**Hand-over note after the visit: crop-spraying octocopter**

The customer distributes crop-protection equipment. It wants a ready-to-fly, battery-powered spraying octocopter to sell to contractors who treat terraces, wet paddies and small plots that a tractor can't enter. It expects to take 200 a year.

What they need:
- 10 litres (10 kg) of liquid, and 10 minutes of hover with a full tank.
- Up to 2 L/min of spray. The rate is set in flight, and spraying stops if the radio link is lost.
- Full thrust at least twice the take-off weight. An electrical fault in one rotor's drive must not cut power to the others.
- At most 21 kg with batteries and an empty tank, so that two people can lift it.
- At most 2.4 m across the turning blades. For the pickup it must go into 1.25 x 1.25 m by 0.95 m high. One person gets it ready without tools.
- It lands with a full tank at 0.5 m/s, and stands on a 15 degree slope.
- It flies on the packs that contractors already own: lithium, 22.2 V, 16 Ah, 190 x 76 x 63 mm, 1.95 kg each, with keyed QS8 anti-spark plugs. These are changed at every landing.
- It is filled from a 35 mm spout with nothing taken off but the filler's cap.
- Motors and propellers can be changed at the field's edge with hand keys.
- It works in spray mist, dust and sun at 5 to 40 °C, and is rinsed with a hose each evening.

The customer's resale price leaves us a works cost of about EUR 3,000 without the packs. We are a small machining and sheet-metal shop. Tooling for the whole machine must stay below EUR 15,000, which rules out injection moulds, and we can't lay up composites ourselves. Two fitters will build it.

---

**What thirty-one kilograms asks of eight rotors**

At the mass limit the machine takes off at 21 + 10 = 31 kg, or 304 N. Twice that is 608 N, so each rotor must give 76 N. I choose a 584 mm folding propeller that gives 85 N at full speed on fresh packs. The arms rise by 6.5 degrees and the rotors lean with them, so eight lift 8 x 85 x cos 6.5° = 676 N.

My first mass estimate is 16 kg empty. A tally of the pieces comes nearer to 18.4 kg, so I work with 28.4 kg full, or 279 N. The eight discs cover 2.14 m², which makes the ideal hover power about 2.0 kW. At 57% overall efficiency that becomes 3.6 kW.

One pack would have to give 162 A at 22.2 V. Two in series give 44.4 V and hover at about 80 A. They hold 710 Wh.

**Folding eight arms into a pickup**

The rotor axes stand about 797 mm from the centre at blade height. That leaves 26 mm between neighbouring blade tips, and 2.17 m over all.

Arms that swing sideways lose. Swung square to its flight line, a 570 mm arm puts its motor 619 mm from the centre, so the machine stays 1.32 m wide. Thrust would also bend such a hinge across its upright pin, where any play lets the motor rock. Arms that fold upward would stand about 1.2 m high. Plug-on arms would put eight power connectors in wet hands.

The arms therefore fold down by 70 degrees, like an umbrella. Folded, the machine is about 1.13 m wide and 0.84 m high, and the motor cups hang about 70 mm above the floor. A plumb arm would run into the landing legs. At 70 degrees the nozzles pass outside them.

**A hinge that thrust closes**

Full thrust puts 85 N x 0.57 m = 48 N m on each hinge. It presses the arm socket's root against the bracket's face. With contact at the top, 45 mm above the pivot, that is 1.1 kN. The latch carries no thrust; it only holds the arm up on the ground.

The latch's hook has a 4 degree wedge face behind a 5 mm steel pin. This angle is self-locking, and a 17 N spring on a 10 mm lever drives it in until the joint has no play. A finger releases it.

The pivot is a 6 mm shoulder screw in flanged bushes. Its locknut draws the fork onto the flanges for 2.5 N m of drag. The motor and propeller alone weigh down the arm with about 2.6 N m, so the drag slows a dropped arm but doesn't hold it.

Bracket, socket, latch and motor cup are milled from 6061 and anodised. At 1,600 of each a year, milling needs no dies.

**Carbon where it saves mass**

The arm tube is 30 mm outside with a 1.5 mm wall, bought as roll-wrapped carbon fibre in epoxy. At the socket's mouth it sees 85 N x 502 mm / 912 mm³ = 47 MPa, against 600 MPa for the stock. Aluminium tubes of this size would add about 0.6 kg.

The hub is two 2.5 mm carbon plates, 58 mm apart, on brackets and spacers. I estimate 130 MPa in them at full thrust, against 500 MPa. Bought sheet and tube need only a router, a saw and a drill here.

**Drives and their supply**

Each propeller sits directly on a bought 6215 outrunner of 140 rpm/V. At 5,400 rpm it needs 2.3 N m, or 2.3 / 0.068 = 34 A. Hovering takes about 2.3 x 35 / 85 = 0.95 N m, below the motor's 1.4 N m rating. Two 688 bearings carry the shaft and its thrust.

Each arm has its own 40 A fuse and a 60 A speed controller. The controller is taped to the motor cup's aluminium cover, which takes its heat. If one rotor fails and the opposite one idles for balance, six still lift 507 N, 1.8 times the full weight. Those two turn the same way, though, and holding the heading too leaves 338 N, 1.2 times the weight.

**Packs between hub and liquid**

Packs behind the tank would sit at least 0.2 m off centre. That is 7.7 N m for the rear rotors to hold all the time. I sink the packs into a trough in the tank's roof, under the hub. Seen from the front, they slide in from the left on two runners, and one strap holds them.

The tank is rotation-moulded HDPE with a 3 mm wall. A blow mould would take too much of the tooling money. Four M5 bolts pass through moulded tunnels, and aluminium sleeves take their clamping force past the plastic. The filler stands out on the opposite side from the packs' mouth, between two arms, and its clear bore is 41 mm.

A 12 V diaphragm pump feeds four flat-fan nozzles under the rear arms, about 2.3 L/min at 3 bar. A small board turns the flight controller's pulse into the pump's duty, and stops the pump when the pulse is lost.

**Legs from one size of tube**

Two bent hoops, two skids, two rails and a crossbar are all of 5/8 inch aluminium tube. Ten identical tee clamps join them, so there is one tee to mill and no welding. The hoops bend most and have a 1.5 mm wall; the other tubes have 1 mm. The track is 644 mm. The centre of mass is about 560 mm up with a full tank and 600 mm with an empty one, so the machine tips at 30 or 28 degrees.

**Keeping spray off the electrics**

The latch hooks need open slots in the upper plate, so I accept that the hub's eight lobes get wet. A foam guard closes each lobe off, and each has a drain. A vacuum-formed ASA dome on a gasket covers the electronics.

The arm leads have slack in the hub for the 35 mm that folding draws, and a spiral wrap across the hinge. Hoses run along the rear hoop and under the arms.

**Building and mending**

The fitters start with the lower plate, brackets and distribution board, then add tank, landing gear and pump. Arms are built aside, pinned on and plugged in while the hub is open. Panels, guards and upper plate close it. Hoses, electronics, dome, packs and propellers follow.

A motor comes off on its plate with four screws and one plug, and four more screws part it from the plate. A propeller comes off with two screws. A whole arm is slower, because its leads are plugged in before the upper plate goes on.

**Check against the brief**

- Payload: the thrust is there for 10 kg, and the tank takes about 10.2 litres. A wall moulded 0.5 mm too thick would use up that margin, so the sump must be drawn deeper before the mould is made, and the first tanks tested by filling.
- Hover: 710 Wh / 3.6 kW = 11.8 minutes to empty. Ten minutes leaves about 15%; to be tested.
- Spray rate of 2 L/min: 2.3 L/min by nozzle size; to be tested with the pump. The stop on a lost link is also to be tested.
- Thrust: 676 / 279 = 2.4 times the weight on fresh packs, for 2 seconds at a time; to be tested. At 44.4 V, 230 A instead of 285 A gives 546 N, 1.96 times: missed until 0.6 kg is saved. After the 2 seconds only 1.2 times is left: missed too, as set out below.
- Drive fault: each arm has its own fuse. That a short clears without upsetting the other drives is to be tested, and so is control on the remaining rotors.
- Mass: 16 to 18.4 kg estimated against 21 kg; to be weighed.
- Span 2.17 m against 2.4 m, folded 1.13 x 1.13 x 0.84 m against 1.25 x 1.25 x 0.95 m: met.
- Set-up by one person: no tools needed; to be tested.
- Landing: about 0.7 m/s estimated before the gear takes a set; to be tested.
- Slope: met, about 28 degrees at worst against 15, with an empty tank.
- Packs: 2 x 76 mm in a 159 mm tray, 63 mm high under 67 mm: size met. Whether they can give 285 A, or 18C, is to be asked of the customer.
- 35 mm spout: 41 mm bore, met. Motor and propeller change: 2 and 2.5 mm hand keys, met.
- Spray mist, dust, sun, 5 to 40 °C and rinsing: to be tested, once the battery sockets' windows have a seal and caps.
- Cost and tooling: not costed; both need quotes before release, against EUR 3,000 and EUR 15,000. The rotation-moulded tank, formed dome, repeated clamps and bought drives serve both.

Two weak spots stay open. A landing harder than the estimate bends the legs; if the test does so below 0.5 m/s, the hoops need a thicker wall. There is no flow meter, so the spray rate is set but not measured; the pump's duty must be calibrated.

Two more I don't accept as they are, so the flight controller is to be set against both; neither setting is in the model yet. The battery plugs are the only hard isolator, and whoever pushes them in reaches between propellers that could start. The controller therefore keeps all eight drives locked from power-up and after each landing, until the pilot, standing outside the blades, frees them by holding both sticks of the radio in their corners. That takes both hands, so none is left at the plugs. The lock is to be tested before release. It is no isolator: a fault in the controller could still start a rotor, so a hard isolator worked from outside the blades must be added.

At full throttle the motors draw 8 x 34 = 272 A, and I reckon with up to 285 A. The battery plugs are rated at 110 A, and at 300 A for short peaks only, and one burnt plug drops the machine. After 2 seconds the flight controller therefore cuts the rotors' thrust back to 345 N in all. That draws about 80 x (345 / 279)^1.5 = 110 A and leaves 1.2 times the full weight, short of the brief's twice; unless the customer agrees to that, the packs and the hub need plugs and leads that stand 285 A for longer. Six rotors need 80 x (8 / 6)^0.5 = 92 A to hover, so they are held to 313 N, 1.1 times the weight, for the same 110 A. Four need 113 A just to hover, so they are never held back; they give 338 N at most, but can draw 4 x 34 = 136 A and are for landing only, which the plugs must also be shown to stand. Before release, the plugs must stand repeated bursts of 2 seconds at 285 A in a test; if they don't, the time is cut.

design.py (build123d, millimetres) builds the pieces and their assembly, and ends with product, the parts list, where each made piece names the folder of its shop programs. Its other words: bodies: what moves as one, the first standing still; joins: how the copies of a body hold; joints: a tree, each at 0 in the pose drawn; stops: copies that meet at the end of a range; springs: their two ends; cables: drawn only; order: each copy with the way it comes from, and how far; show: about six seconds of the product at work; bends: pressed aside as the other moves; carries: the load of its use; yearly: how many are made in a year; spec: the ratings, loads, sizes and flows of such a product; drives: what moves each axis; tools: tool points with their payload; balances: it walks, flies, swims or balances. Part 1 of 4:

FILE: design.py
"""Agricultural spraying octocopter, 10 litres: eight folding arms round a domed hub, with tank, pump and four nozzles."""
import functools
import math
from collections import defaultdict

from build123d import *


# ---- Screws
M2_5_CLEAR, M3_CLEAR, M4_CLEAR, M5_CLEAR, M3_COUNTERBORE = 2.7, 3.4, 4.5, 5.5, 6
PITCH = {2.5: 0.45, 3: 0.5, 4: 0.7, 5: 0.8}
TAP_DEPTH = 10
SLIT, SAW_D = 1.5, 80  # every clamp's slit, and the saw that leaves its run-out
CORNER = 3.3  # milled inside corners
LEAD_IN = 0.4
RUNNING, PRESSED = 0.03, -0.03  # reamers over and under size, for bought pins

# ---- Hub
ARMS = 8
SECTOR = 360 / ARMS
ARM_ANGLES = [-90 + SECTOR / 2 + SECTOR * k for k in range(ARMS)]  # from the front right arm, anticlockwise
FLAT_ANGLES = [a - SECTOR / 2 for a in ARM_ANGLES]  # from the nose
RED_ARMS = (0, 7)
PLATE_T = 2.5
HUB_FLOOR, HUB_DEPTH = 600, 58
HUB_UNDER, HUB_ROOF = HUB_FLOOR - PLATE_T, HUB_FLOOR + HUB_DEPTH
HUB_TOP = HUB_ROOF + PLATE_T
HUB_FLAT, FLAT_W, WING_ANGLE, LOBE_R, BAY_R = 160, 60, 57, 234, 20
WELL_D = 170  # cable well in the upper plate
SPACER_R, SPACER_D = 105, 7.938  # 5/16 inch bar
PANEL_T, PANEL_INSET, PANEL_BEND, WING_L = 0.91, 3, 1.2, 71
PANEL_H = HUB_DEPTH - 0.3  # so that the plates seat on the brackets
TAB_AT, TAB_W, TAB_H, SLOT_W, SLOT_L = 30, 10, 2.3, 1.25, 11.2
PANEL_HOLE_Z, PANEL_HOLE_D = 34, 8
GUARD_R, GUARD, GUARD_HOLE_Z, GUARD_HOLE_D, GUARD_SLIT = 170, (56, 60, 8), 33, 8.5, 0.5  # shuts each wet lobe off from the electrics
LOBE_DRAIN_R, LOBE_DRAIN_D = 212, 6  # under each latch
DOME_R, DOME_RIM_R, DOME_T, DOME_SKIRT, DOME_BLEND = 154, 168, 1.55, 6.5, 3
DOME_SCREW_R, GASKET_T, GASKET_GAP, GASKET_R = 162.5, 3, 2, (155, 167)
DOME_SPACER = (3.2, 6, GASKET_GAP)  # in the gasket, for the rim's screws to clamp on
DOME_Z = HUB_TOP + GASKET_GAP
LOOP_HOLES, LOOP_HOLE_D = [(-20, -161.5), (2, -163)], 2.5  # for the cord loop that lifts the dome
PRESS_NUT_D = 4.2
MAST_Y, MAST_TAB_W, MAST_D, MAST_TOP = 190, 24, 5, 829
FOOT_D, FOOT_T, FOOT_STEM_D, FOOT_H, FOOT_TAP, MAST_SOCKET = 20, 3, 10, 30, 8, 14
SEAT_D, SEAT_T, SEAT_STEM_D, SEAT_H, SEAT_SOCKET = 26, 2, 10, 14, 11
MAST_PIN, MAST_PIN_IN, FOOT_PIN_Y, FOOT_PIN_TOP = (1.5, 10), 6, -7.5, 4  # spring pins keep the compass's heading
GPS_D, GPS_H, GPS_TAP, GPS_SCREWS = 54, 12, 6, [(-10, 0), (10, 0)]

# ---- Arm hinge. The arm's frame has its origin on the pivot and x along the tube
PIVOT_R, PIVOT_Z, DIHEDRAL, FOLD = 242, 613, 6.5, 70
PIVOT_D, PIVOT_BUSH, PIVOT_FLANGE, PIVOT_WASHER = 6, (8, 8), (12, 1), (6.4, 12, 1.6)  # bush: outside, length; flange: outside, thickness
BRACKET_W, BRACKET_BACK, BRACKET_WALL, CHANNEL_W, LUG_W, LUG_R = 34, -50, -15, 20, 18, 8
BRACKET_FOOT, BRACKET_HEAD = HUB_FLOOR - PIVOT_Z, HUB_ROOF - PIVOT_Z
BRACKET_RELIEF = [(-10, 7.5), (0, 21)]  # clears the socket's cheeks
BRACKET_SCREWS = [(x, y) for x in (-45.5, -15.5) for y in (-13.5, 13.5)]
BRACKET_WINDOW, BRACKET_WINDOW_AT = (21, 38), (-30.5, 13)
CABLE_WAY_D, CABLE_WAY_Z, BUSH_WALL, BUSH_L = 17.5, 32, 0.7, 12.5  # passes the arm's XT60 plug once the split bush is out
NOSE = (2.5, 17)  # the lug's stop for the folded arm, from and to
CATCH_AT, CATCH_D, CATCH_L = (-39, 38), 5, 32  # pressed in flush with a cheek
TUBE_D, TUBE_WALL, TUBE_H, TUBE_FIT = 30, 1.5, 34, 0.1
SOCKET_L, SOCKET_W, BOSS_R, SOCKET_HEEL, TUBE_SEAT = 68, 35, 7, 12, 6
SOCKET_BORE = TUBE_D + 0.05  # bored to H7: closer than the other clamps, as its jaws are stiffer
SOCKET_TOP = TUBE_H + SOCKET_W / 2
ROOT_L, SHOULDER_R, THROAT_D, THROAT_FLARE = 20, 8, 24, 1.5
FORK_W, FORK_FLOOR, FORK_L = LUG_W + 2 * PIVOT_FLANGE[1] + 0.15, 8.5, 26  # the locknut draws the fork onto the bushes until the arm drags at 2.5 N m
FORK_SLITS, FORK_SAW_AT = (-LUG_W / 2, LUG_W / 2), (-8, -20)  # a slit beside each cheek lets it spring that far
SPRING_WASHER = (5.3, 11, 1.2, 1.4)  # DIN 6796: bore, outside, thickness, fitted height; under the locknut, it keeps the drag
SCALLOPS, SCALLOP_R, SCALLOP_DEPTH = (30, 45), 5, 1.2
SOCKET_SCREWS, SOCKET_SCREW_SEAT = [(44, 15), (53, 15.6)], 11.5
SOCKET_SAW_AT = (57, TUBE_H - SAW_D / 2)  # the slit runs on well behind the screws, so that the jaws close on the tube
LOCATOR_X, LOCATOR_SEAT = 15, 12.5  # a sunk screw's tip clocks the tube
LATCH_AT, LATCH_T, LATCH_PIN_D, EAR_W, EAR_R, LATCH_SLOT, LATCH_FLOOR = (5.5, 66), 5, 4, 16, 5.5, 5.3, 59
EAR_CROWN, EAR_FOOT = 8.5, 62  # the ears slope down from this x to this z
FIN_BACK, FIN_FRONT, FIN_TOP, FIN_FOOT = -50, 9, 12, -17.7
HOOK_HEEL, HOOK_LAP, HOOK_ROOF, HOOK_TIP_R = -32, 8, 2.3, 1  # the hook's underside; degrees past the catch pin; clear above it
HOOK_WEDGE, HOOK_TAKE_UP = 4, 2.5  # degrees: the slope of its face, and the travel that is left for wear
FIN_WINDOW, FIN_WINDOW_AT = (21, 11), (-24.5, -8.5)
TAIL_L, TAIL_DROP = 13, 4.5
LATCH_LIFT = math.degrees(math.asin((LATCH_AT[1] - LATCH_FLOOR) / math.hypot(TAIL_L, TAIL_DROP)) - math.atan2(TAIL_DROP, TAIL_L))
HOOK_SLOT_R, HOOK_SLOT_W, HOOK_GROOVE = 180, 7, 2.5  # the hook's way out: through the upper plate to its rim, and this deep over the bracket's wall
SPRING_X, SPRING_D, SPRING_WIRE, SPRING_FITTED, SPRING_FREE, SPRING_COILS = 15.5, 5.2, 0.8, 11, 13.8, 7  # 17 N, 170 N mm on the shut latch
SPRING_Z, SPRING_SEAT_D = LATCH_AT[1] - TAIL_DROP - SPRING_FITTED, SPRING_D + 0.5

# ---- Motor cup. Its frame lies where the rotor's axis meets the tube's
ARM_L = 570
CUP_D, CUP_WALL, CUP_H, RIB_R, RIB_D = 82, 2, 35, 39.5, 8
NECK_END, NECK_ROOT, NECK_D, TUBE_END = -76, -45, 36, -42
NECK_EAR = (16, 52, 10)  # long, across both, high
NECK_SCREWS = [(x, y) for x in (-72, -65) for y in (-22.5, 22.5)]
NECK_GROOVE, NECK_GROOVE_DEPTH, NECK_GROOVE_R, NECK_GROOVE_ARC = (-71, -59), 1.2, 8, 110
NECK_SLIT_END, NECK_LOCATOR, NECK_LOCATOR_D = -50, -53, 2.5
TUBE_L = ARM_L + TUBE_END - TUBE_SEAT - 1  # it seats in the socket only
COVER_T, DRAIN_X = 1.21, -35  # the drain lies on the cup's low side
MOTOR_PCD, MOTOR_CLEAR_D, PHASE_X, PHASE_PITCH = 32, 14, 23, 4.5
ESC = (54, 32, 13)
PHASE_PLUG, PHASE_PLUG_AT = (24, 18, 8), (5, 11)  # MR60, mated, on the speed controller
TAPE_T = 0.5

# ---- Motor, size 6215, and folding propeller, 23 x 8.8 inch
MOTOR_D, MOTOR_H, MOTOR_FOOT_D, MOTOR_FOOT_T, BELL_SKIRT = 70, 38, 64, 6, 3
STATOR_D, STATOR_Z, STATOR_T, TEETH, MAGNETS, SHAFT_D, PILOT_D = 62, 12, 15, 24, 28, 8, 6
BEARING, BEARING_Z, BEARING_TUBE_D = (8, 16, 5), (2.5, 23), 22  # 688
BLADE_PIVOT, BLADE_ROOT_R, BLADE_ROOT_T, NYLON_WASHER = 18, 11, 7, (6.4, 12, 1.6)
DISC_SPRING, SPRINGS_GAP = (6.2, 12.5, 0.35, 0.8), 1.2  # DIN 2093 C: bore, outside, thickness, free height; two press on each blade
BLADE_SLEEVE = (4.1, 6, NYLON_WASHER[2] + BLADE_ROOT_T + SPRINGS_GAP)  # the blade turns on it, and its screw clamps through it
YOKE_T, YOKE_END_R, YOKE_BLOCK, PROP_SCREW, CAP_T = 6, 10, (13, 25), 8, 3.04
YOKE_H = YOKE_T + BLADE_SLEEVE[2]
CAP_WINDOW, CAP_WINDOW_X = (7, 9), 8.5
# stowed, a blade lies against a corner of the yoke's block, this far past square
STOWED = math.degrees(math.acos(BLADE_ROOT_R / math.hypot(BLADE_PIVOT - YOKE_BLOCK[0] / 2, YOKE_BLOCK[1] / 2)) - math.atan2(YOKE_BLOCK[1] / 2, BLADE_PIVOT - YOKE_BLOCK[0] / 2))
BLADE = [  # from the pivot; leading edge y, z; trailing edge y, z; thickness
    (12, 10, 0, -10, 0, 5), (24, 10.5, 0.5, -11, -1, 6), (40, 12, 2, -20, -6, 5.8), (58, 14, 3, -34, -17, 5.2),
    (82, 14.5, 3, -35, -17, 4.6), (120, 13, 3, -30, -11.5, 3.8), (170, 10, 2.5, -22, -6, 2.9), (220, 7, 2, -16, -3, 2.1),
    (258, 4, 1.5, -12, -1.2, 1.5), (274, -2, 1, -10, -0.4, 1)]
BAND, BAND_AT = (2, 1), BLADE[5]  # wide and thick as stretched; the section that it lies on
BAND_OFF = ARM_L - BAND_AT[0] - BAND[0] / 2 - SOCKET_L  # in flight it lies against the socket
ROTOR_Z = CUP_H / 2 + PLATE_T + MOTOR_H

# ---- Landing gear, of 5/8 inch tube
GEAR_D, GEAR_WALL, HOOP_WALL = 15.875, 1, 1.5
THROUGH_FIT, BRANCH_FIT = 0.075, 0.175  # a tee closes on its through tube first, then on the branch
TRACK, SKID_L, SLEEVE_D, SLEEVE_L, SLEEVE_GRIP = 644, 676, 38, 108, 1.4
SKID_Z = SLEEVE_D / 2
HOOP_Y, HOOP_BEND, SPLAY, RAIL_Z = 130, 70, 13, 290
TEE_D, TEE_W, TEE_L, TEE_FLANGE, TEE_SEAT = 20, 35, 34, 10, 9
TEE_SCREWS = [(x, y) for x in (15.5, 30) for y in (-14.2, 14.2)]
SADDLE_L, SADDLE_W, SADDLE_H, SADDLE_GAP, SADDLE_SCREW, SADDLE_X = 32, 14, 10.5, 0.5, 12, 74
ACCESS_D = 7  # passes a gear screw on its key
HOOP_Z = HUB_UNDER - SADDLE_H
RAIL_X = TRACK / 2 - (RAIL_Z - SKID_Z) * math.tan(math.radians(SPLAY))
HOOP_CORNER = TRACK / 2 - (HOOP_Z - SKID_Z) * math.tan(math.radians(SPLAY))
HOOP_SETBACK = HOOP_BEND * math.tan(math.radians(90 - SPLAY) / 2)
LEG_L = (HOOP_Z - SKID_Z) / math.cos(math.radians(SPLAY)) - TEE_SEAT - HOOP_SETBACK
SIDE_RAIL_L, CROSSBAR_L = 2 * (HOOP_Y - TEE_SEAT), 2 * (RAIL_X - TEE_SEAT)
PLUG_D, PLUG_HEAD, PLUG_SHANK, PLUG_SEAT, PLUG_GRIP = 22, 9, 14, 14, 0.1
PLUG_GROOVES, PLUG_GROOVE_W, PLUG_GROOVE_D = (-7.5, -3.5), 2, 12.5  # leave rings that bite in the tube

# ---- Tank
TANK_W, TANK_L, TANK_TOP, TANK_KNEE, TANK_FLOOR, TANK_R, TANK_WALL = 340, 330, 562, 488, 422, 25, 3
SUMP = (260, 120)
TROUGH_W, TROUGH_Z, TROUGH_END, TROUGH_R, TROUGH_RIM = 174, 529, 116, 8, 7  # for the batteries
DRAFT = 3  # on all that the tank shrinks onto in its mould
FILLER_X, FILLER_D, FILLER_Z, FILLER_THREAD, FILLER_BORE = 291, 68, (587, 604), (60, 3), 44  # its neck, from and to
SPIGOT_WALL, THREAD_START = 1.5, 0.7  # the two necks are spin-welded into the tank; their chamfer, in pitches
DUCT_W, DUCT_H, DUCT_R, DUCT_RISE, DUCT_Z, DUCT_L = 70, 38, 18, 13, 566, 170
DIMPLE_R, DIMPLE_DEPTH, DIMPLES = 100, 3, (-88, 0, 88)  # upright flutes stiffen the front and the back
OUTLET_Z, OUTLET_THREAD, OUTLET_BORE = 402, (30, 2), 22
TANK_BOLTS = [(x, y) for x in (-90, 90) for y in (-113, 113)]  # each passes through a tunnel in the tank
POST_D, POST_TAP, BOLT_SLEEVE, TANK_WASHER = 12.7, 11, (7.938 - 2 * 1.2, 7.938, 59), (5.3, 30, 1.2)  # the sleeve is of 5/16 inch tube
TANK_PAD, TANK_PAD_GAP = (8, 30, 3), 2.5  # rubber between washer and tank
WELL_Z = TANK_TOP - BOLT_SLEEVE[2] + TANK_PAD_GAP  # the ceiling of the wells that the washers lie in
TUNNEL_D, TUNNEL_EDGE, TANK_WELL_D, TANK_WELL_EDGE = 13, 4, 41, 6  # the tunnels leave 2.5 mm all round for the tank's shrinkage
SEAL_T, SEAL_GAP, FILLER_SEAL_T, FILLER_SEAL_GAP = 2, 1.7, 3, 2
FLUTE_R, FLUTE_L, FILLER_FLUTES, OUTLET_FLUTES = 5, 15, (12, 1.8), (8, 1.5)  # the caps' grips: how many, how deep
FILLER_CAP_H, FILLER_CAP_TOP, FILLER_CAP_EDGE, VENT_D = 21, 3.3, 1, 6  # the vent takes a duckbill valve
OUTLET_CAP_D, OUTLET_CAP_H, OUTLET_CAP_FLOOR, STRAINER_D, STRAINER_SEAT_D, STRAINER_SEAT = 38, 21, 5, 16, 23, 2
CAP_RELIEF, STUB_RELIEF = 0.6, (0.7, 2)  # where the threads run out
STUB_THREAD, STUB_L, STUB_BORE, SPIGOT = (10, 1), 8, 6, (15, 6)  # M10 x 1 for the push-in elbows
ELBOW_SEAL, ELBOW_SEAL_GAP = (STUB_BORE, 9.4, 1.5), 1.2  # the stem's end squeezes it

# ---- Batteries
PACK, PACK_X, PACK_Y, PACK_R = (190, 76, 63), 8, 38, 5
PACK_PAD, PACK_PAD_Z, TRAY_LINER = (140, 9, 5), 8, (204, 154, 0.25)  # soft strips on rims, stop and hub take up the packs' play; a film keeps them off the metal
TRAY_END = PACK_X + PACK[0] / 2 + PACK_PAD[2] - 1.5
TRAY_L, TRAY_W, TRAY_T, TRAY_BEND, TRAY_RIM = 200, 159, 1.21, 1.5, 12  # the width is inside
HANGER_W, HANGER_END, TRAY_STOP = 28, 123, (140, 22)  # four hangers reach over the tank's roof; the stop is wide, high
RUNNER_W, RUNNER_END, RUNNER_LIP, RUNNER_DROP = 36, -166, 9, 30  # they lead the packs in from the trough's mouth
TRAY_WINDOW, TRAY_WINDOWS = (76, 24), [(x, y) for x in (-45, 45) for y in (-62, -15, 15, 62)]  # beside the runners' line
STRAP_W, STRAP_T, STRAP_Z, STRAP_SLOT, STRAP_GATE = 16, 2, 17, (4, 18), 2.5  # its sewn loops slip through the gates into the slots
STRAP_X = PACK_X - PACK[0] / 2 - STRAP_T
INLET, INLET_X, INLET_Y, INLET_Z, INLET_PIN, INLET_SCREWS_X = (20, 14, 26), -156, 17, 18, 7, (5, 16)  # plus is the upper pin of both
INLET_NOSE, INLET_KEY, INLET_TAP, PLUG_L, PLUG_GAP = (10, 10, 22), 3, 6, 22, 2

# ---- Pump and nozzles
PUMP_Y, PUMP_Z, PUMP_RAIL_X, PUMP_RAIL_W, PUMP_RAIL_Z, PUMP_FEET = -46, 301, 44, 15, (168, 320), (-56, -120)
PUMP_HEAD, PUMP_CAN_D, PUMP_CAN_Z, PUMP_SHAFT_D, PUMP_PORT = (45, 44, 31), 41, (-112, -48), 4, (22, 43)
PUMP_BACK = -PUMP_Y - SADDLE_H - PLATE_T  # from the pump's axis to its rails
NOZZLE_CLAMP_X, NOZZLE_CLAMP_W, NOZZLE_CLAMP_D, NOZZLE_FOOT, NOZZLE_FOOT_W = 482, 12, 35, -43, 22
HORN_W, HORN_TOP, HORN_SCREW = 10, 28, 24
NOZZLE_AT, HANGER_SCREW, NOZZLE_SQUARE = (40, 20), 6.5, 11.5
NOZZLE_ARMS = {2: (1, -1), 3: (-1, -1), 4: (-1, 1), 5: (1, 1)}  # the way each hanger reaches, along and across its arm
HOSE_D, CLEAR_HOSE_D, FITTING_D = 6, 8, 12
HOSE_TEES, UNION_Z = (-108, -28, 28), 385
TIE_W, TIE_T, ARM_TIES = 3.6, 1, (112, 335)

# ---- Electrics
BOARD_T, BOARD_POST = 1.6, 15
PDB_FLATS, PDB_SCREW_R, PDB_OUTLET_R, PDB_FUSE_R = 132, 30, 52, 43
PDB_MAIN, PDB_MAIN_D, PDB_AUX = [(-11, -12), (-11, 12)], 5.5, [(18, -10), (18, 10)]
SWITCH_BOARD, SWITCH_AT, SWITCH_SCREWS = (48, 60), (84, 0), [(x, y) for x in (-19.5, 19.5) for y in (-25.5, 25.5)]
SWITCH_PLUGS, SWITCH_SIGNAL = [(-8, 19), (-8, -19)], (19, 0)
DECK_FLATS, DECK_POST = 226, 20
DECK_Z = HUB_TOP + DECK_POST
DECK_TOP = DECK_Z + PLATE_T
DECK_WINDOW_R, DECK_WINDOW_D = 74, 36
DECK_SLOTS = [((-50, 0), (14, 64)), ((50, 0), (14, 64)), ((0, -37), (50, 14)), ((0, 37), (50, 14))]
CONTROLLER, DAMPER_T, MODULE, MODULE_AT = (72, 48, 16), 3, (46, 30, 14), 80
LEAD_HOLE, LEAD_HOLE_D = (24, -147), 8
SERVO_PLUG, SERVO_SEAT, SERVO_FAN, PORT_Z = (9, 7, 4), 3, 18, 6  # one for each speed controller, in the flight controller's sides
AERIAL, AERIAL_X, AERIAL_Y, AERIAL_Z, AERIAL_HOLE = (16, 2.5, 72), 119, -TANK_L / 2 - 2, 560, (76, -180)
AERIALS = {-1: "left aerial", 1: "right aerial"}
LEAD_HOLES = [LEAD_HOLE] + [(s * AERIAL_HOLE[0], AERIAL_HOLE[1]) for s in AERIALS]
PUMP_LEAD_D, AERIAL_LEAD_D, GPS_LEAD_D, MAST_TIE_Z = 2.2, 1.5, 3, 785
MAIN_LEAD_D, ARM_LEAD_D, PHASE_LEAD_D, LEAD_SLEEVE_D = 6, 3.6, 3.6, 9
LIGHT, LIGHT_GLAND = (26, 8, 26), 4

UP, DOWN = Vector(0, 0, 1), Vector(0, 0, -1)
ALONG, ACROSS = Vector(1, 0, 0), Vector(0, 1, 0)
ON_FLOOR = (Align.CENTER, Align.CENTER, Align.MIN)


# ======== Geometry helpers
def turned(point, angle):
    c, s = math.cos(math.radians(angle)), math.sin(math.radians(angle))
    return point[0] * c - point[1] * s, point[0] * s + point[1] * c


def polar(radius, angle):
    return turned((radius, 0), angle)


def tangent(point, radius, side):
    """Where a line from the point touches a circle about the origin, anticlockwise (1) or clockwise (-1) of it."""
    return polar(radius, math.degrees(math.atan2(point[1], point[0]) + side * math.acos(radius / math.hypot(*point))))


def near(corners, *points):
    return [min(corners, key=lambda v: math.dist((v.X, v.Y), p)) for p in points]


def facing(point, way):
    return Plane(origin=point, z_dir=way).location


def drill(points, way, d, depth):
    """Holes in the part being built, from each point along the way."""
    with Locations([facing(p, way) for p in points]):
        Cylinder(d / 2, depth, align=ON_FLOOR, mode=Mode.SUBTRACT)


def tap(points, way, d, depth):
    """Blind threads, with four pitches of core hole beyond them."""
    drill(points, way, d, depth)
    drill(points, way, d - PITCH[d], depth + 4 * PITCH[d])


def lead_in(point, way, d, size=LEAD_IN):
    with Locations(facing(point, way)):
        Cone(d / 2 + size, d / 2, size, align=ON_FLOOR, mode=Mode.SUBTRACT)


def holes(points, d):
    """Round holes in the sketch being built."""
    with Locations(points):
        Circle(d / 2, mode=Mode.SUBTRACT)


def at_height(points, z):
    return [(x, y, z) for x, y in points]


def make_ring(bore, outside, height):
    with BuildPart() as ring:
        with BuildSketch():
            Circle(outside / 2)
            Circle(bore / 2, mode=Mode.SUBTRACT)
        extrude(amount=height)
    return ring.part


def make_revolved(outline):
    """A round piece about z, from its (radius, height) outline."""
    with BuildPart() as piece:
        with BuildSketch(Plane.XZ):
            Polygon(*outline, align=None)
        revolve(axis=Axis.Z)
    return piece.part


# ======== Hub
WING_ROOT = (HUB_FLAT - PANEL_INSET, FLAT_W / 2 + PANEL_INSET * math.tan(math.radians(WING_ANGLE / 2)))
SPACERS = [polar(SPACER_R, a) for a in FLAT_ANGLES]
DECK_SCREWS = SPACERS[1::2]
DOME_SCREWS = [polar(DOME_SCREW_R, a) for a in ARM_ANGLES]
INLET_SCREWS = [(INLET_X + x, y) for y in (-INLET_Y, INLET_Y) for x in INLET_SCREWS_X]
PDB_SCREWS = [polar(PDB_SCREW_R, 45 + 90 * k) for k in range(4)]
HOOP_SADDLES = [(x, y) for y in (-HOOP_Y, HOOP_Y) for x in (-SADDLE_X, SADDLE_X)]
GEAR_SCREWS = [(x, y + s * SADDLE_SCREW) for x, y in HOOP_SADDLES for s in (-1, 1)]
RIBS = [polar(RIB_R, 45 + 90 * k) for k in range(4)]
MOTOR_SCREWS = [polar(MOTOR_PCD / 2, 45 + 90 * k) for k in range(4)]


def on_wing(root, length):
    return root[0] + length * math.sin(math.radians(WING_ANGLE)), root[1] + length * math.cos(math.radians(WING_ANGLE))


def hub_outline():
    """Eight lobes for the brackets, with the holes and slots that both plates share."""
    root = (HUB_FLAT, FLAT_W / 2)
    tip = on_wing(root, (LOBE_R - turned(root, -SECTOR / 2)[0]) / math.cos(math.radians(90 - WING_ANGLE - SECTOR / 2)))
    bay = [(tip[0], -tip[1]), (root[0], -root[1]), root, tip]
    tab = on_wing(WING_ROOT, TAB_AT)
    with BuildSketch() as outline:
        Polygon(*[turned(p, a) for a in FLAT_ANGLES for p in bay], align=None)
        corners = outline.vertices().sort_by(lambda v: math.hypot(v.X, v.Y))
        fillet(corners[:2 * ARMS], BAY_R)  # the plates are most strained here
        fillet(near(outline.vertices(), *[(v.X, v.Y) for v in corners[2 * ARMS:]]), CORNER)
        holes([turned((PIVOT_R + x, y), a) for a in ARM_ANGLES for x, y in BRACKET_SCREWS] + SPACERS, M3_CLEAR)
        with Locations([Rot(0, 0, a) * Pos(tab[0], s * tab[1]) * Rot(0, 0, s * (90 - WING_ANGLE)) for a in FLAT_ANGLES for s in (-1, 1)]):
            SlotOverall(SLOT_L, SLOT_W, mode=Mode.SUBTRACT)
    return outline.sketch


def make_lower_plate():
    with BuildPart() as plate:
        with BuildSketch():
            add(hub_outline())
            holes(GEAR_SCREWS + PDB_SCREWS + INLET_SCREWS, M3_CLEAR)
            holes(TANK_BOLTS, M5_CLEAR)
            holes(LEAD_HOLES, LEAD_HOLE_D)
            holes([polar(LOBE_DRAIN_R, a) for a in ARM_ANGLES], LOBE_DRAIN_D)
        extrude(amount=PLATE_T)
    return plate.part


def make_upper_plate():
    with BuildPart() as plate:
        with BuildSketch() as outline:
            add(hub_outline())
            with Locations((0, (HUB_FLAT + MAST_Y - MAST_TAB_W) / 2)):  # tab for the mast
                SlotCenterToCenter(MAST_Y - HUB_FLAT + MAST_TAB_W, MAST_TAB_W, rotation=90)
            fillet(near(outline.vertices(), (-MAST_TAB_W / 2, HUB_FLAT), (MAST_TAB_W / 2, HUB_FLAT)), CORNER)
            holes([(0, 0)], WELL_D)
            holes([(0, MAST_Y)], M4_CLEAR)
            holes([(0, MAST_Y + FOOT_PIN_Y)], MAST_PIN[0] + 0.1)
            holes(DOME_SCREWS, PRESS_NUT_D)
            holes(GEAR_SCREWS, ACCESS_D)
            with PolarLocations(HOOK_SLOT_R, ARMS, ARM_ANGLES[0]):
                SlotOverall(LOBE_R, HOOK_SLOT_W, align=(Align.MIN, Align.CENTER), mode=Mode.SUBTRACT)
        extrude(amount=PLATE_T)
    return plate.part


def make_side_panel():
    """Closes the bay between two brackets, and stands in slots of both plates."""
    tip = on_wing(WING_ROOT, WING_L)
    tab = on_wing(WING_ROOT, TAB_AT)
    with BuildPart() as panel:
        with BuildSketch():
            with BuildLine():
                FilletPolyline((tip[0], -tip[1]), (WING_ROOT[0], -WING_ROOT[1]), WING_ROOT, tip, radius=PANEL_BEND + PANEL_T / 2)
            trace(line_width=PANEL_T)
        extrude(amount=PANEL_H)
        with Locations([Pos(tab[0], s * tab[1], PANEL_H / 2) * Rot(0, 0, s * (90 - WING_ANGLE)) for s in (-1, 1)]):
            Box(TAB_W, PANEL_T, PANEL_H + 2 * TAB_H)
    return panel.part


def make_end_panel():
    """At nose and tail, with a hole for the lead of the status light or the satellite antenna."""
    with BuildPart() as panel:
        add(make_side_panel())
        drill([(HUB_FLAT, 0, PANEL_HOLE_Z)], -ALONG, PANEL_HOLE_D, 2 * PANEL_INSET)
    return panel.part


def inlet_windows():
    with BuildSketch() as windows:
        with Locations((-INLET_Y, INLET_Z), (INLET_Y, INLET_Z)):
            RectangleRounded(INLET_NOSE[1] + 1.5, INLET_NOSE[2] + 1.5, 1)
    return windows.sketch


def make_inlet_panel():
    """On the left, with the windows that the battery plugs go through."""
    with BuildPart() as panel:
        add(make_side_panel())
        with BuildSketch(Plane.YZ.offset(HUB_FLAT)):
            add(inlet_windows())
        extrude(amount=-2 * PANEL_INSET, mode=Mode.SUBTRACT)
    return panel.part


def make_splash_guard():
    """Squeezed between two panels and the plates. It is pushed down over the arm's leads by its slit; y is up."""
    with BuildPart() as guard:
        with BuildSketch():
            Rectangle(*GUARD[:2], align=(Align.CENTER, Align.MIN))
            holes([(0, GUARD_HOLE_Z)], GUARD_HOLE_D)
            Rectangle(GUARD_SLIT, GUARD_HOLE_Z, align=(Align.CENTER, Align.MIN), mode=Mode.SUBTRACT)
        extrude(amount=GUARD[2])
    return guard.part


def make_hub_spacer():
    with BuildPart() as spacer:
        Cylinder(SPACER_D / 2, HUB_DEPTH, align=ON_FLOOR)
        chamfer(spacer.edges().filter_by(GeomType.CIRCLE), LEAD_IN)
        tap([(0, 0, 0)], UP, 3, TAP_DEPTH)
        tap([(0, 0, HUB_DEPTH)], DOWN, 3, TAP_DEPTH)
    return spacer.part


def dome_outline(inset):
    """Half section of the dome's outer (0) or inner face, closed under the rim."""
    radius = DOME_R - inset
    with BuildSketch(Plane.XZ) as section:
        with BuildLine():
            Polyline((0, DOME_SKIRT + radius), (0, -DOME_T), (DOME_RIM_R + inset, -DOME_T), (DOME_RIM_R + inset, DOME_T - inset), (radius + DOME_T / 4, DOME_T - inset), (radius, DOME_SKIRT))
            RadiusArc((radius, DOME_SKIRT), (0, DOME_SKIRT + radius), -radius)
        make_face()
        fillet(near(section.vertices(), (radius, DOME_T - inset)), DOME_BLEND + inset)
    return section.sketch


def make_dome():
    with BuildPart() as dome:
        revolve(dome_outline(0), Axis.Z)
        revolve(dome_outline(DOME_T), Axis.Z, mode=Mode.SUBTRACT)
        drill(at_height(DOME_SCREWS, 0), UP, M3_CLEAR, DOME_SKIRT)
        drill(at_height(LOOP_HOLES, 0), UP, LOOP_HOLE_D, DOME_SKIRT)
    return dome.part


def make_dome_gasket():
    with BuildPart() as gasket:
        with BuildSketch():
            Circle(GASKET_R[1])
            Circle(GASKET_R[0], mode=Mode.SUBTRACT)
            holes(DOME_SCREWS, DOME_SPACER[1])
        extrude(amount=GASKET_T)
    return gasket.part


def make_deck():
    with BuildPart() as deck:
        with BuildSketch() as outline:
            RegularPolygon(DECK_FLATS / 2, ARMS, major_radius=False, rotation=SECTOR / 2)
            fillet(outline.vertices(), 10)
            holes(DECK_SCREWS + [(SWITCH_AT[0] + x, SWITCH_AT[1] + y) for x, y in SWITCH_SCREWS], M3_CLEAR)
            holes([polar(DECK_WINDOW_R, 45 + 90 * k) for k in range(4)], DECK_WINDOW_D)
            for middle, size in DECK_SLOTS:
                with Locations(middle):
                    RectangleRounded(*size, 4, mode=Mode.SUBTRACT)
        extrude(amount=PLATE_T)
    return deck.part


MAST_FOOT_OUTLINE = [(FOOT_D / 2, 0), (FOOT_D / 2, FOOT_T), (FOOT_STEM_D / 2, FOOT_T + 3), (FOOT_STEM_D / 2, FOOT_H - LEAD_IN), (FOOT_STEM_D / 2 - LEAD_IN, FOOT_H)]
MAST_SEAT_OUTLINE = [(SEAT_D / 2, 0), (SEAT_D / 2, SEAT_T), (SEAT_STEM_D / 2 + 2, SEAT_T), (SEAT_STEM_D / 2, SEAT_T + 3), (SEAT_STEM_D / 2, SEAT_H - LEAD_IN), (SEAT_STEM_D / 2 - LEAD_IN, SEAT_H)]
MAST_BORE = MAST_D + 0.1
MAST_Z = HUB_TOP + FOOT_H - MAST_SOCKET
MAST_L = MAST_TOP - SEAT_H + SEAT_SOCKET - MAST_Z
FOOT_PIN_Z, SEAT_PIN_Z, MAST_PIN_Z = FOOT_H - MAST_SOCKET + MAST_PIN_IN, SEAT_H - SEAT_SOCKET + MAST_PIN_IN, (MAST_PIN_IN, MAST_L - MAST_PIN_IN)


def make_mast_foot():
    with BuildPart() as foot:
        add(make_revolved([(0, 0), *MAST_FOOT_OUTLINE, (0, FOOT_H)]))
        drill([(0, 0, FOOT_H)], DOWN, MAST_BORE, MAST_SOCKET)
        tap([(0, 0, 0)], UP, 4, FOOT_TAP)
        drill([(0, FOOT_PIN_Y, 0)], UP, MAST_PIN[0], 2 * FOOT_T)
        drill([(-FOOT_D / 2, 0, FOOT_PIN_Z)], ALONG, MAST_PIN[0], FOOT_D)
    return foot.part


def make_mast_seat():
    with BuildPart() as seat:
        add(make_revolved([(0, 0), *MAST_SEAT_OUTLINE, (0, SEAT_H)]))
        drill([(0, 0, SEAT_H)], DOWN, MAST_BORE, SEAT_SOCKET)
        drill(at_height(GPS_SCREWS, 0), UP, M2_5_CLEAR, SEAT_T)
        drill([(-SEAT_D / 2, 0, SEAT_PIN_Z)], ALONG, MAST_PIN[0], SEAT_D)
    return seat.part


def make_mast():
    with BuildPart() as mast:
        Cylinder(MAST_D / 2, MAST_L, align=ON_FLOOR)
        drill([(-MAST_D / 2, 0, z) for z in MAST_PIN_Z], ALONG, MAST_PIN[0], MAST_D)
    return mast.part


# ======== Arm hinge
def bracket_side(lug):
    """The bracket seen from the side: its cheeks, or its middle with the lug."""
    relief, face = (turned(p, DIHEDRAL) for p in BRACKET_RELIEF)
    brow = (-BRACKET_HEAD * math.tan(math.radians(DIHEDRAL)), BRACKET_HEAD)
    back = [relief, face, brow, (BRACKET_BACK, BRACKET_HEAD), (BRACKET_BACK, BRACKET_FOOT), (relief[0], BRACKET_FOOT)]
    with BuildSketch(Plane.XZ) as side:
        if lug:
            root, tip = (turned((x, FORK_FLOOR), DIHEDRAL - FOLD) for x in NOSE)
            with BuildLine():
                Polyline(tangent(relief, LUG_R, -1), *back[:-1], (tip[0], BRACKET_FOOT), tip, root, tangent(root, LUG_R, 1))
                RadiusArc(tangent(root, LUG_R, 1), tangent(relief, LUG_R, -1), -LUG_R)
            make_face()
        else:
            Polygon(*back, align=None)
        fillet(near(side.vertices(), relief), CORNER)
        with Locations(BRACKET_WINDOW_AT):
            RectangleRounded(*BRACKET_WINDOW, 5, mode=Mode.SUBTRACT)
    return side.sketch


def make_hinge_bracket():
    """Origin on the pivot, x outward, z upright."""
    with BuildPart() as bracket:
        extrude(bracket_side(lug=False), BRACKET_W / 2, both=True)
        extrude(bracket_side(lug=True), LUG_W / 2, both=True)
        with Locations((BRACKET_WALL, 0, 0)):  # channel for the latch's hook and the leads
            Box(-BRACKET_BACK, CHANNEL_W, 2 * HUB_DEPTH, align=(Align.MAX, Align.CENTER, Align.CENTER), mode=Mode.SUBTRACT)
        drill([(BRACKET_WALL, 0, CABLE_WAY_Z)], ALONG, CABLE_WAY_D, -BRACKET_WALL)
        with Locations((0, 0, BRACKET_HEAD - HOOK_GROOVE)):
            Box(-2 * BRACKET_WALL, HOOK_SLOT_W, HOOK_GROOVE, align=ON_FLOOR, mode=Mode.SUBTRACT)
        drill([(0, -BRACKET_W / 2, 0)], ACROSS, PIVOT_BUSH[0], BRACKET_W)
        drill([(CATCH_AT[0], -BRACKET_W / 2, CATCH_AT[1])], ACROSS, CATCH_D + PRESSED, BRACKET_W)
        for side in (-1, 1):
            lead_in((0, side * LUG_W / 2, 0), ACROSS * -side, PIVOT_BUSH[0])
        lead_in((CATCH_AT[0], BRACKET_W / 2, CATCH_AT[1]), -ACROSS, CATCH_D + PRESSED)
        tap(at_height(BRACKET_SCREWS, BRACKET_FOOT), UP, 3, TAP_DEPTH)
        tap(at_height(BRACKET_SCREWS, BRACKET_HEAD), DOWN, 3, TAP_DEPTH)
    return bracket.part


def socket_side():
    chin, heel, top = (SOCKET_L, TUBE_H - SOCKET_W / 2), (0, SOCKET_HEEL), LATCH_AT[1] + EAR_R
    with BuildSketch(Plane.XZ) as side:
        with BuildLine():
            Polyline(tangent(chin, BOSS_R, -1), chin, (SOCKET_L, SOCKET_TOP), (ROOT_L, SOCKET_TOP), (ROOT_L, EAR_FOOT), (EAR_CROWN, top), (0, top), heel, tangent(heel, BOSS_R, 1))
            RadiusArc(tangent(heel, BOSS_R, 1), tangent(chin, BOSS_R, -1), -BOSS_R)
        make_face()
        fillet(near(side.vertices(), (0, top), (EAR_CROWN, top), (ROOT_L, EAR_FOOT)), EAR_R)
        fillet(near(side.vertices(), heel), 5)
        holes([(x, SOCKET_TOP + SCALLOP_R - SCALLOP_DEPTH) for x in SCALLOPS], 2 * SCALLOP_R)
    return side.sketch


def fork_plan():
    with BuildSketch(Plane.XY.offset(FORK_FLOOR)) as plan:
        with Locations((FORK_L, 0)):
            RectangleRounded(FORK_L + 2 * BOSS_R, FORK_W, 5, align=(Align.MAX, Align.CENTER))
    return plan.sketch


def make_arm_socket():
    with BuildPart() as socket:
        extrude(socket_side(), SOCKET_W / 2, both=True)
        with BuildPart(mode=Mode.INTERSECT):
            with BuildSketch(Plane.YZ.offset(ROOT_L)):  # barrel
                with Locations((0, TUBE_H)):
                    Circle(SOCKET_W / 2)
                    Rectangle(SOCKET_W, 2 * TUBE_H, align=(Align.CENTER, Align.MAX))
            extrude(amount=SOCKET_L)
            with BuildSketch(Plane.YZ.offset(ROOT_L)) as root:  # shoulders and ears
                with Locations((0, SOCKET_TOP)):
                    Rectangle(SOCKET_W, 2 * TUBE_H, align=(Align.CENTER, Align.MAX))
                    fillet(root.vertices().group_by(Axis.Y)[-1], SHOULDER_R)
                    Rectangle(EAR_W, 2 * TUBE_H)
            extrude(amount=-SOCKET_L)
        extrude(fork_plan(), -TUBE_H, mode=Mode.SUBTRACT)
        with BuildSketch(*[Plane.XZ.offset(y) for y in FORK_SLITS]):
            with Locations(FORK_SAW_AT):
                Circle(SAW_D / 2)
        extrude(amount=SLIT / 2, both=True, mode=Mode.SUBTRACT)
        with Locations((0, 0, LATCH_FLOOR)):
            Box(SOCKET_L, LATCH_SLOT, TUBE_H, align=ON_FLOOR, mode=Mode.SUBTRACT)
        with BuildSketch(Plane.XZ):
            with Locations(SOCKET_SAW_AT):
                Circle(SAW_D / 2)
                Rectangle(SOCKET_L, SAW_D, align=(Align.MIN, Align.CENTER))
        extrude(amount=SLIT / 2, both=True, mode=Mode.SUBTRACT)
        drill([(SOCKET_L, 0, TUBE_H)], -ALONG, SOCKET_BORE, SOCKET_L - TUBE_SEAT)
        lead_in((SOCKET_L, 0, TUBE_H), -ALONG, SOCKET_BORE)
        drill([(0, 0, TUBE_H)], ALONG, THROAT_D, SOCKET_L)
        lead_in((0, 0, TUBE_H), ALONG, THROAT_D, THROAT_FLARE)  # the leads bend over it when the arm folds
        drill([(0, -SOCKET_W / 2, 0)], ACROSS, PIVOT_D + RUNNING, SOCKET_W)
        lead_in((0, SOCKET_W / 2, 0), -ACROSS, PIVOT_D + RUNNING)
        drill([(LATCH_AT[0], -EAR_W / 2, LATCH_AT[1])], ACROSS, LATCH_PIN_D + RUNNING, EAR_W)
        drill([(SPRING_X, 0, SPRING_Z)], UP, SPRING_SEAT_D, TUBE_H)
        drill([(LOCATOR_X, 0, FORK_FLOOR)], UP, 3, TUBE_H - FORK_FLOOR)
        drill([(LOCATOR_X, 0, LOCATOR_SEAT)], DOWN, M3_COUNTERBORE, LOCATOR_SEAT)
        drill([(x, 0, z) for x, z in SOCKET_SCREWS], -ACROSS, 3, SOCKET_W)
        drill([(x, 0, z) for x, z in SOCKET_SCREWS], ACROSS, M3_CLEAR, SOCKET_W)
        drill([(x, SOCKET_SCREW_SEAT, z) for x, z in SOCKET_SCREWS], ACROSS, M3_COUNTERBORE, SOCKET_W)
    return socket.part


def make_latch():
    """Origin on its pin, in the arm's frame. The hook's face is an arc about a point beside that pin: a self-locking wedge, which
    the spring drives in behind the catch pin until the socket is tight on the bracket. Folded, its heel rests on the socket."""
    level = lambda x, z: turned((x, z), -DIHEDRAL)
    catch = Vector(*level(*CATCH_AT)) - Vector(*LATCH_AT)
    reach, angle, roof = catch.length + CATCH_D / 2, math.degrees(math.atan2(catch.Y, catch.X)) - HOOK_WEDGE, CATCH_D / 2 + HOOK_ROOF
    centre = catch - Vector(*polar(catch.length, angle))
    on_face = lambda past: tuple(centre + Vector(*polar(reach, angle + past)))[:2]
    throat, tip = on_face(-math.degrees(math.asin(roof / reach))), on_face(HOOK_LAP)
    low, rise = turned(throat, DIHEDRAL), math.tan(math.radians(angle + DIHEDRAL))
    neck = level(low[0] + (FIN_FOOT - low[1]) / rise, FIN_FOOT)
    step, heel = (-LATCH_AT[0] - 0.4, -TAIL_DROP), turned((-LATCH_AT[0], FIN_FOOT + 0.3), -HOOK_TAKE_UP)
    crown = [level(FIN_BACK, HOOK_HEEL), level(FIN_BACK, FIN_TOP), level(FIN_FRONT, FIN_TOP)]
    with BuildPart() as latch:
        with BuildSketch(Plane.XZ) as side:
            with BuildLine():
                Polyline(tip, *crown, (TAIL_L, -TAIL_DROP), step, heel, neck, throat)
                RadiusArc(throat, tip, -reach)
            make_face()
            fillet(near(side.vertices(), *crown, neck, throat, step), 2.1)
            fillet(near(side.vertices(), tip), HOOK_TIP_R)
            with Locations(level(*FIN_WINDOW_AT)):
                RectangleRounded(*FIN_WINDOW, 2.1, rotation=-DIHEDRAL, mode=Mode.SUBTRACT)
            holes([(0, 0)], LATCH_PIN_D + RUNNING)
        extrude(amount=LATCH_T / 2, both=True)
    return latch.part


def make_pivot_bush():
    """Origin under its flange, on the lug's face."""
    r, (outside, length), (flange, t) = (PIVOT_D + RUNNING) / 2, PIVOT_BUSH, PIVOT_FLANGE
    seat = (outside - PRESSED) / 2
    return make_revolved([(r, t - length), (seat - 0.3, t - length), (seat, t - length + 0.5), (seat, 0), (flange / 2, 0), (flange / 2, 0.4), (flange / 2 - 1, t), (r + 0.3, t), (r, t - 0.3)])


def make_latch_spring():
    return make_ring(SPRING_D - 2 * SPRING_WIRE, SPRING_D, SPRING_FITTED)


TUBE_HOLES = [(LOCATOR_X - TUBE_SEAT, -1, 3.2), (ARM_L + NECK_LOCATOR - TUBE_SEAT, 1, NECK_LOCATOR_D + 0.2)]  # along the tube; below or above; diameter


def make_arm_tube():
    with BuildPart() as tube:
        with BuildSketch(Plane.YZ):
            Circle(TUBE_D / 2)
            Circle(TUBE_D / 2 - TUBE_WALL, mode=Mode.SUBTRACT)
        extrude(amount=TUBE_L)
        for x, side, d in TUBE_HOLES:
            drill([(x, 0, 0)], UP * side, d, TUBE_D)
    return tube.part


# ======== Motor cup
def ribbed_disc():
    with BuildSketch() as disc:
        Circle(CUP_D / 2)
        with Locations(RIBS):
            Circle(RIB_D / 2)
        fillet([v for v in disc.vertices() if RIB_D / 2 - 0.01 < min(math.dist((v.X, v.Y), p) for p in RIBS) < RIB_D / 2 + 0.01 and abs(math.hypot(v.X, v.Y) - CUP_D / 2) < 0.01], CORNER)
    return disc.sketch


def cup_plan():
    ear_end, ring_x = NECK_END + NECK_EAR[0], -math.sqrt(CUP_D ** 2 - NECK_D ** 2) / 2
    with BuildSketch() as room:
        Circle(CUP_D / 2 - CUP_WALL)
        holes(RIBS, RIB_D)
        fillet([v for v in room.vertices() if min(math.dist((v.X, v.Y), p) for p in RIBS) < RIB_D and abs(math.hypot(v.X, v.Y) - CUP_D / 2 + CUP_WALL) < 0.01], CORNER)
    with BuildSketch() as plan:
        add(ribbed_disc())
        with Locations((NECK_END, 0)):
            Rectangle(-NECK_END, NECK_D, align=(Align.MIN, Align.CENTER))
            Rectangle(NECK_EAR[0], NECK_EAR[1], align=(Align.MIN, Align.CENTER))
        fillet(near(plan.vertices(), *[(x, s * NECK_D / 2) for x in (ear_end, ring_x) for s in (-1, 1)]), CORNER)
        fillet(near(plan.vertices(), *[(x, s * NECK_EAR[1] / 2) for x in (NECK_END, ear_end) for s in (-1, 1)]), 3)
        add(room.sketch, mode=Mode.SUBTRACT)
    return plan.sketch


def eared_circle(d, across, high, blend):
    """A clamp seen along its bore: a circle with an ear to each side."""
    with BuildSketch() as section:
        Circle(d / 2)
        Rectangle(across, high)
        fillet([v for v in section.vertices() if abs(math.hypot(v.X, v.Y) - d / 2) < 0.01], blend)
    return section.sketch


def neck_section():
    return eared_circle(NECK_D, NECK_EAR[1] + 2, NECK_EAR[2], CORNER)


GROOVE_PATH_R = NECK_D / 2 - NECK_GROOVE_DEPTH + NECK_GROOVE_R


def make_motor_cup():
    with BuildPart() as cup:
        extrude(cup_plan(), CUP_H / 2, both=True)
        with BuildSketch(Plane.YZ.offset(NECK_ROOT)):
            Rectangle(CUP_D, CUP_D)
            add(neck_section(), mode=Mode.SUBTRACT)
        extrude(amount=NECK_END, mode=Mode.SUBTRACT)
        with BuildSketch(Plane.YZ.offset(NECK_GROOVE[0])):  # leaves a collar at each end of the neck
            for middle in (90, 270):
                SlotArc(Edge.make_circle(GROOVE_PATH_R, start_angle=middle - NECK_GROOVE_ARC / 2, end_angle=middle + NECK_GROOVE_ARC / 2), 2 * NECK_GROOVE_R)
        extrude(amount=NECK_GROOVE[1] - NECK_GROOVE[0], mode=Mode.SUBTRACT)
        with Locations((NECK_SLIT_END, 0, 0)):
            Box(CUP_D, CUP_D, SLIT, align=(Align.MAX, Align.CENTER, Align.CENTER), mode=Mode.SUBTRACT)
        drill([(NECK_END, 0, 0)], ALONG, TUBE_D + TUBE_FIT, TUBE_END - NECK_END)
        lead_in((NECK_END, 0, 0), ALONG, TUBE_D + TUBE_FIT)
        drill([(0, 0, 0)], -ALONG, THROAT_D, CUP_D)
        drill(at_height(NECK_SCREWS, 0), UP, M3_CLEAR, CUP_H)
        drill(at_height(NECK_SCREWS, 0), DOWN, 3, CUP_H)
        drill([(NECK_LOCATOR, 0, 0)], UP, NECK_LOCATOR_D, CUP_H)
        tap(at_height(RIBS, CUP_H / 2), DOWN, 3, TAP_DEPTH)
        tap(at_height(RIBS, -CUP_H / 2), UP, 3, TAP_DEPTH)
    return cup.part


def make_motor_plate():
    with BuildPart() as plate:
        with BuildSketch():
            add(ribbed_disc())
            holes(RIBS, M3_CLEAR)
            holes(MOTOR_SCREWS, M4_CLEAR)
            holes([(0, 0)], MOTOR_CLEAR_D)
            with Locations((PHASE_X, 0)):
                SlotCenterToCenter(2 * PHASE_PITCH, 6, rotation=90, mode=Mode.SUBTRACT)
        extrude(amount=PLATE_T)
    return plate.part


def make_cup_cover():
    with BuildPart() as cover:
        with BuildSketch():
            add(ribbed_disc())
            holes(RIBS + [(DRAIN_X, 0)], M3_CLEAR)
        extrude(amount=COVER_T)
    return cover.part


# ======== Propeller
BLADE_SCREWS = [(-BLADE_PIVOT, 0), (BLADE_PIVOT, 0)]
PROP_SCREWS = [(0, -PROP_SCREW), (0, PROP_SCREW)]

def yoke_plan():
    corner = (YOKE_BLOCK[0] / 2, YOKE_BLOCK[1] / 2)
    x, y = tangent((corner[0] - BLADE_PIVOT, corner[1]), YOKE_END_R, -1)
    quarter = [corner, (BLADE_PIVOT + x, y)]
    with BuildSketch() as plan:
        Polygon(*[(sx * px, sy * py) for sx, sy in ((1, 1), (1, -1), (-1, -1), (-1, 1)) for px, py in quarter[::sx * sy]][::-1], align=None)
        with Locations(BLADE_SCREWS):
            Circle(YOKE_END_R)
    return plan.sketch


def make_propeller_yoke():
    with BuildPart() as yoke:
        extrude(yoke_plan(), YOKE_T)
        Box(*YOKE_BLOCK, YOKE_H, align=ON_FLOOR)
        drill([(0, 0, 0)], UP, PILOT_D + RUNNING, YOKE_H)
        drill(at_height(PROP_SCREWS, 0), UP, M3_CLEAR, YOKE_H)
        drill(at_height(BLADE_SCREWS, 0), UP, 4, YOKE_H)
    return yoke.part


def make_propeller_cap():
    with BuildPart() as cap:
        with BuildSketch():
            add(yoke_plan())
            holes(PROP_SCREWS, M3_CLEAR)
            holes(BLADE_SCREWS, BLADE_SLEEVE[0])
            with Locations((-CAP_WINDOW_X, 0), (CAP_WINDOW_X, 0)):
                RectangleRounded(*CAP_WINDOW, 2.1, mode=Mode.SUBTRACT)
        extrude(amount=CAP_T)
    return cap.part


def make_blade_sleeve():
    return make_ring(*BLADE_SLEEVE)


def aerofoil(x, nose_y, nose_z, tail_y, tail_z, thick):
    nose, tail = Vector(x, nose_y, nose_z), Vector(x, tail_y, tail_z)
    lift = (tail - nose).normalized().cross(ALONG)
    shape = [(1, 0.06), (0.7, 0.42), (0.35, 0.62), (0.1, 0.42), (0, 0), (0.1, -0.3), (0.35, -0.38), (0.7, -0.2), (1, -0.06)]
    points = [nose + (tail - nose) * along + lift * (thick * high) for along, high in shape]
    return Wire([Edge.make_spline(points, parameters=[0, 3, 6, 8.5, 10, 11.5, 14, 17, 20]), Edge.make_line(points[-1], points[0])])


def make_blade_ccw():
    """Origin on the pivot, in the middle of the root; the tip points to +x."""
    with BuildPart() as blade:
        with BuildSketch():
            Circle(BLADE_ROOT_R)
            Rectangle(1.5 * BLADE_ROOT_R, 2 * BLADE_ROOT_R, align=(Align.MIN, Align.CENTER))
            holes([(0, 0)], BLADE_SLEEVE[1] + 0.1)
        extrude(amount=BLADE_ROOT_T / 2, both=True)
        add(Solid.make_loft([aerofoil(*row) for row in BLADE]))
    return blade.part


def make_blade_cw():
    with BuildPart() as blade:
        add(make_blade_ccw())
        mirror(about=Plane.XZ, mode=Mode.REPLACE)
    return blade.part


def make_blade_band():
    """A rubber band, stretched round the arm's tube and two stowed anticlockwise blades. Origin on the tube's axis."""
    x, nose_y, nose_z, tail_y, tail_z, thick = BAND_AT
    apart, z = BLADE_PIVOT - x * math.tan(math.radians(STOWED)), ROTOR_Z + YOKE_T + NYLON_WASHER[2] + BLADE_ROOT_T / 2
    r = thick / 6
    edges = [(r - apart - nose_y, z + nose_z), (apart - nose_y + 4 * thick, z + nose_z), (apart - tail_y - r, z + tail_z + r / 2)]

    def loop(grow):
        with BuildSketch() as outline:
            Circle(TUBE_D / 2 + grow)
            with Locations(edges):
                Circle(r + grow)
            make_hull()
        return outline.sketch
    with BuildPart() as band:
        with BuildSketch(Plane.YZ):
            add(loop(BAND[1]))
            add(loop(0), mode=Mode.SUBTRACT)
            Circle(TUBE_D / 2 + BAND[1] + 0.1)  # the hitch that keeps it on the tube
            Circle(TUBE_D / 2, mode=Mode.SUBTRACT)
        extrude(amount=BAND[0] / 2, both=True)
    return band.part


# ======== Motor, bought as a unit
def make_motor_base():
    with BuildPart() as base:
        Cylinder(MOTOR_FOOT_D / 2, MOTOR_FOOT_T, align=ON_FLOOR)
        Cylinder(BEARING_TUBE_D / 2, BEARING_Z[1] + BEARING[2], align=ON_FLOOR)
        drill([(0, 0, 0)], UP, BEARING[1] - 2, MOTOR_H)
        drill([(0, 0, BEARING_Z[0] + BEARING[2])], DOWN, BEARING[1], MOTOR_H)
        drill([(0, 0, BEARING_Z[1])], UP, BEARING[1], MOTOR_H)
        drill(at_height(MOTOR_SCREWS, 0), UP, 4, MOTOR_FOOT_T)
        with BuildSketch():
            with PolarLocations(PHASE_X, 4):
                SlotCenterToCenter(3 * PHASE_PITCH, 9, rotation=90)
        extrude(amount=MOTOR_FOOT_T, mode=Mode.SUBTRACT)
    return base.part


TOOTH_W, TOOTH_ROOT, COIL = 2.2, 19, (20.5, 29, 5.2, 2.5)  # coil: from, to, width, overhang


def make_motor_stator():
    with BuildPart() as stator:
        with BuildSketch(Plane.XY.offset(STATOR_Z)):
            Circle(TOOTH_ROOT)
            with PolarLocations(0, TEETH):
                Rectangle(STATOR_D / 2 - 1, TOOTH_W, align=(Align.MIN, Align.CENTER))
            with PolarLocations(STATOR_D / 2 - 0.9, TEETH):
                Rectangle(1.4, 6)
            Circle(BEARING_TUBE_D / 2, mode=Mode.SUBTRACT)
        extrude(amount=STATOR_T)
    return stator.part


def make_motor_winding():
    with BuildPart() as winding:
        with Locations((0, 0, STATOR_Z + STATOR_T / 2)):
            with PolarLocations((COIL[0] + COIL[1]) / 2, TEETH):
                Box(COIL[1] - COIL[0], COIL[2], STATOR_T + 2 * COIL[3])
                Box(COIL[1] - COIL[0], TOOTH_W, STATOR_T, mode=Mode.SUBTRACT)
        with BuildSketch(Plane.XY.offset(STATOR_Z - COIL[3] - 1)):  # the links between the coils
            Circle(PHASE_X + 2)
            Circle(PHASE_X - 2, mode=Mode.SUBTRACT)
        extrude(amount=1.5)
    return winding.part


MAGNET_R = (STATOR_D / 2 + 0.4, STATOR_D / 2 + 2, STATOR_D / 2 + 3.5)  # face, back, outside of the flux ring


def make_motor_magnets():
    with BuildPart() as magnets:
        with BuildSketch(Plane.XY.offset(STATOR_Z)):
            Circle(MAGNET_R[2])
            Circle(MAGNET_R[1], mode=Mode.SUBTRACT)
            with PolarLocations(MAGNET_R[0], MAGNETS):
                Rectangle(2, 5.6, align=(Align.MIN, Align.CENTER))
        extrude(amount=STATOR_T)
    return magnets.part


def make_motor_bell():
    r, shoulder, roof = MOTOR_D / 2, BEARING_Z[1] + BEARING[2], MOTOR_H - 5.5
    with BuildPart() as bell:
        add(make_revolved([
            (0, 0.8), (5.2, 0.8), (5.2, BEARING_Z[0]), (SHAFT_D / 2, BEARING_Z[0]), (SHAFT_D / 2, shoulder), (5.2, shoulder), (5.2, shoulder + 1),
            (13, shoulder + 1), (16, roof + 2), (MAGNET_R[1], roof), (MAGNET_R[1], STATOR_Z + STATOR_T), (MAGNET_R[2], STATOR_Z + STATOR_T), (MAGNET_R[2], BELL_SKIRT), (r, BELL_SKIRT),
            (r, STATOR_Z + STATOR_T), (r - 0.4, STATOR_Z + STATOR_T + 0.4), (r, STATOR_Z + STATOR_T + 0.8), (r, MOTOR_H - 4), (r - 1.5, MOTOR_H - 2.5), (20, MOTOR_H),
            (PILOT_D / 2, MOTOR_H), (PILOT_D / 2, MOTOR_H + 4.5), (PILOT_D / 2 - 0.5, MOTOR_H + 5), (0, MOTOR_H + 5)]))
        drill([(*turned(p, 90), MOTOR_H) for p in PROP_SCREWS], DOWN, 3, 8.5)
    return bell.part


# ======== Landing gear
def make_hoop():
    """Two legs and their top bar, bent from one tube. Origin in the middle of the bar."""
    foot = Vector(TRACK / 2, SKID_Z - HOOP_Z) + Vector(*polar(TEE_SEAT, 90 + SPLAY))
    with BuildPart() as hoop:
        with BuildLine(Plane.XZ) as path:
            FilletPolyline((-foot.X, foot.Y), (-HOOP_CORNER, 0), (HOOP_CORNER, 0), (foot.X, foot.Y), radius=HOOP_BEND)
        with BuildSketch(Plane(path.wire() @ 0, z_dir=path.wire() % 0)):
            Circle(GEAR_D / 2)
            Circle(GEAR_D / 2 - HOOP_WALL, mode=Mode.SUBTRACT)
        sweep(path=path.wire())
    return hoop.part


def make_skid():
    with BuildPart() as skid:
        add(make_ring(GEAR_D - 2 * GEAR_WALL, GEAR_D, SKID_L))
        for z, way in ((0, UP), (SKID_L, DOWN)):  # reamed for the plugs
            drill([(0, 0, z)], way, PLUG_SEAT, PLUG_SHANK + 2)
    return skid.part


def make_side_rail():
    return make_ring(GEAR_D - 2 * GEAR_WALL, GEAR_D, SIDE_RAIL_L)


def make_crossbar():
    return make_ring(GEAR_D - 2 * GEAR_WALL, GEAR_D, CROSSBAR_L)


def make_skid_sleeve():
    return make_ring(GEAR_D - SLEEVE_GRIP, SLEEVE_D, SLEEVE_L)


PLUG_SHANK_R = (PLUG_SEAT + PLUG_GRIP) / 2
PLUG_OUTLINE = [(PLUG_D / 2 - 2, PLUG_HEAD), (PLUG_D / 2, PLUG_HEAD - 2), (PLUG_D / 2, 0), (PLUG_SHANK_R, 0), (PLUG_SHANK_R, 2 - PLUG_SHANK), (PLUG_SHANK_R - 0.7, -PLUG_SHANK)]
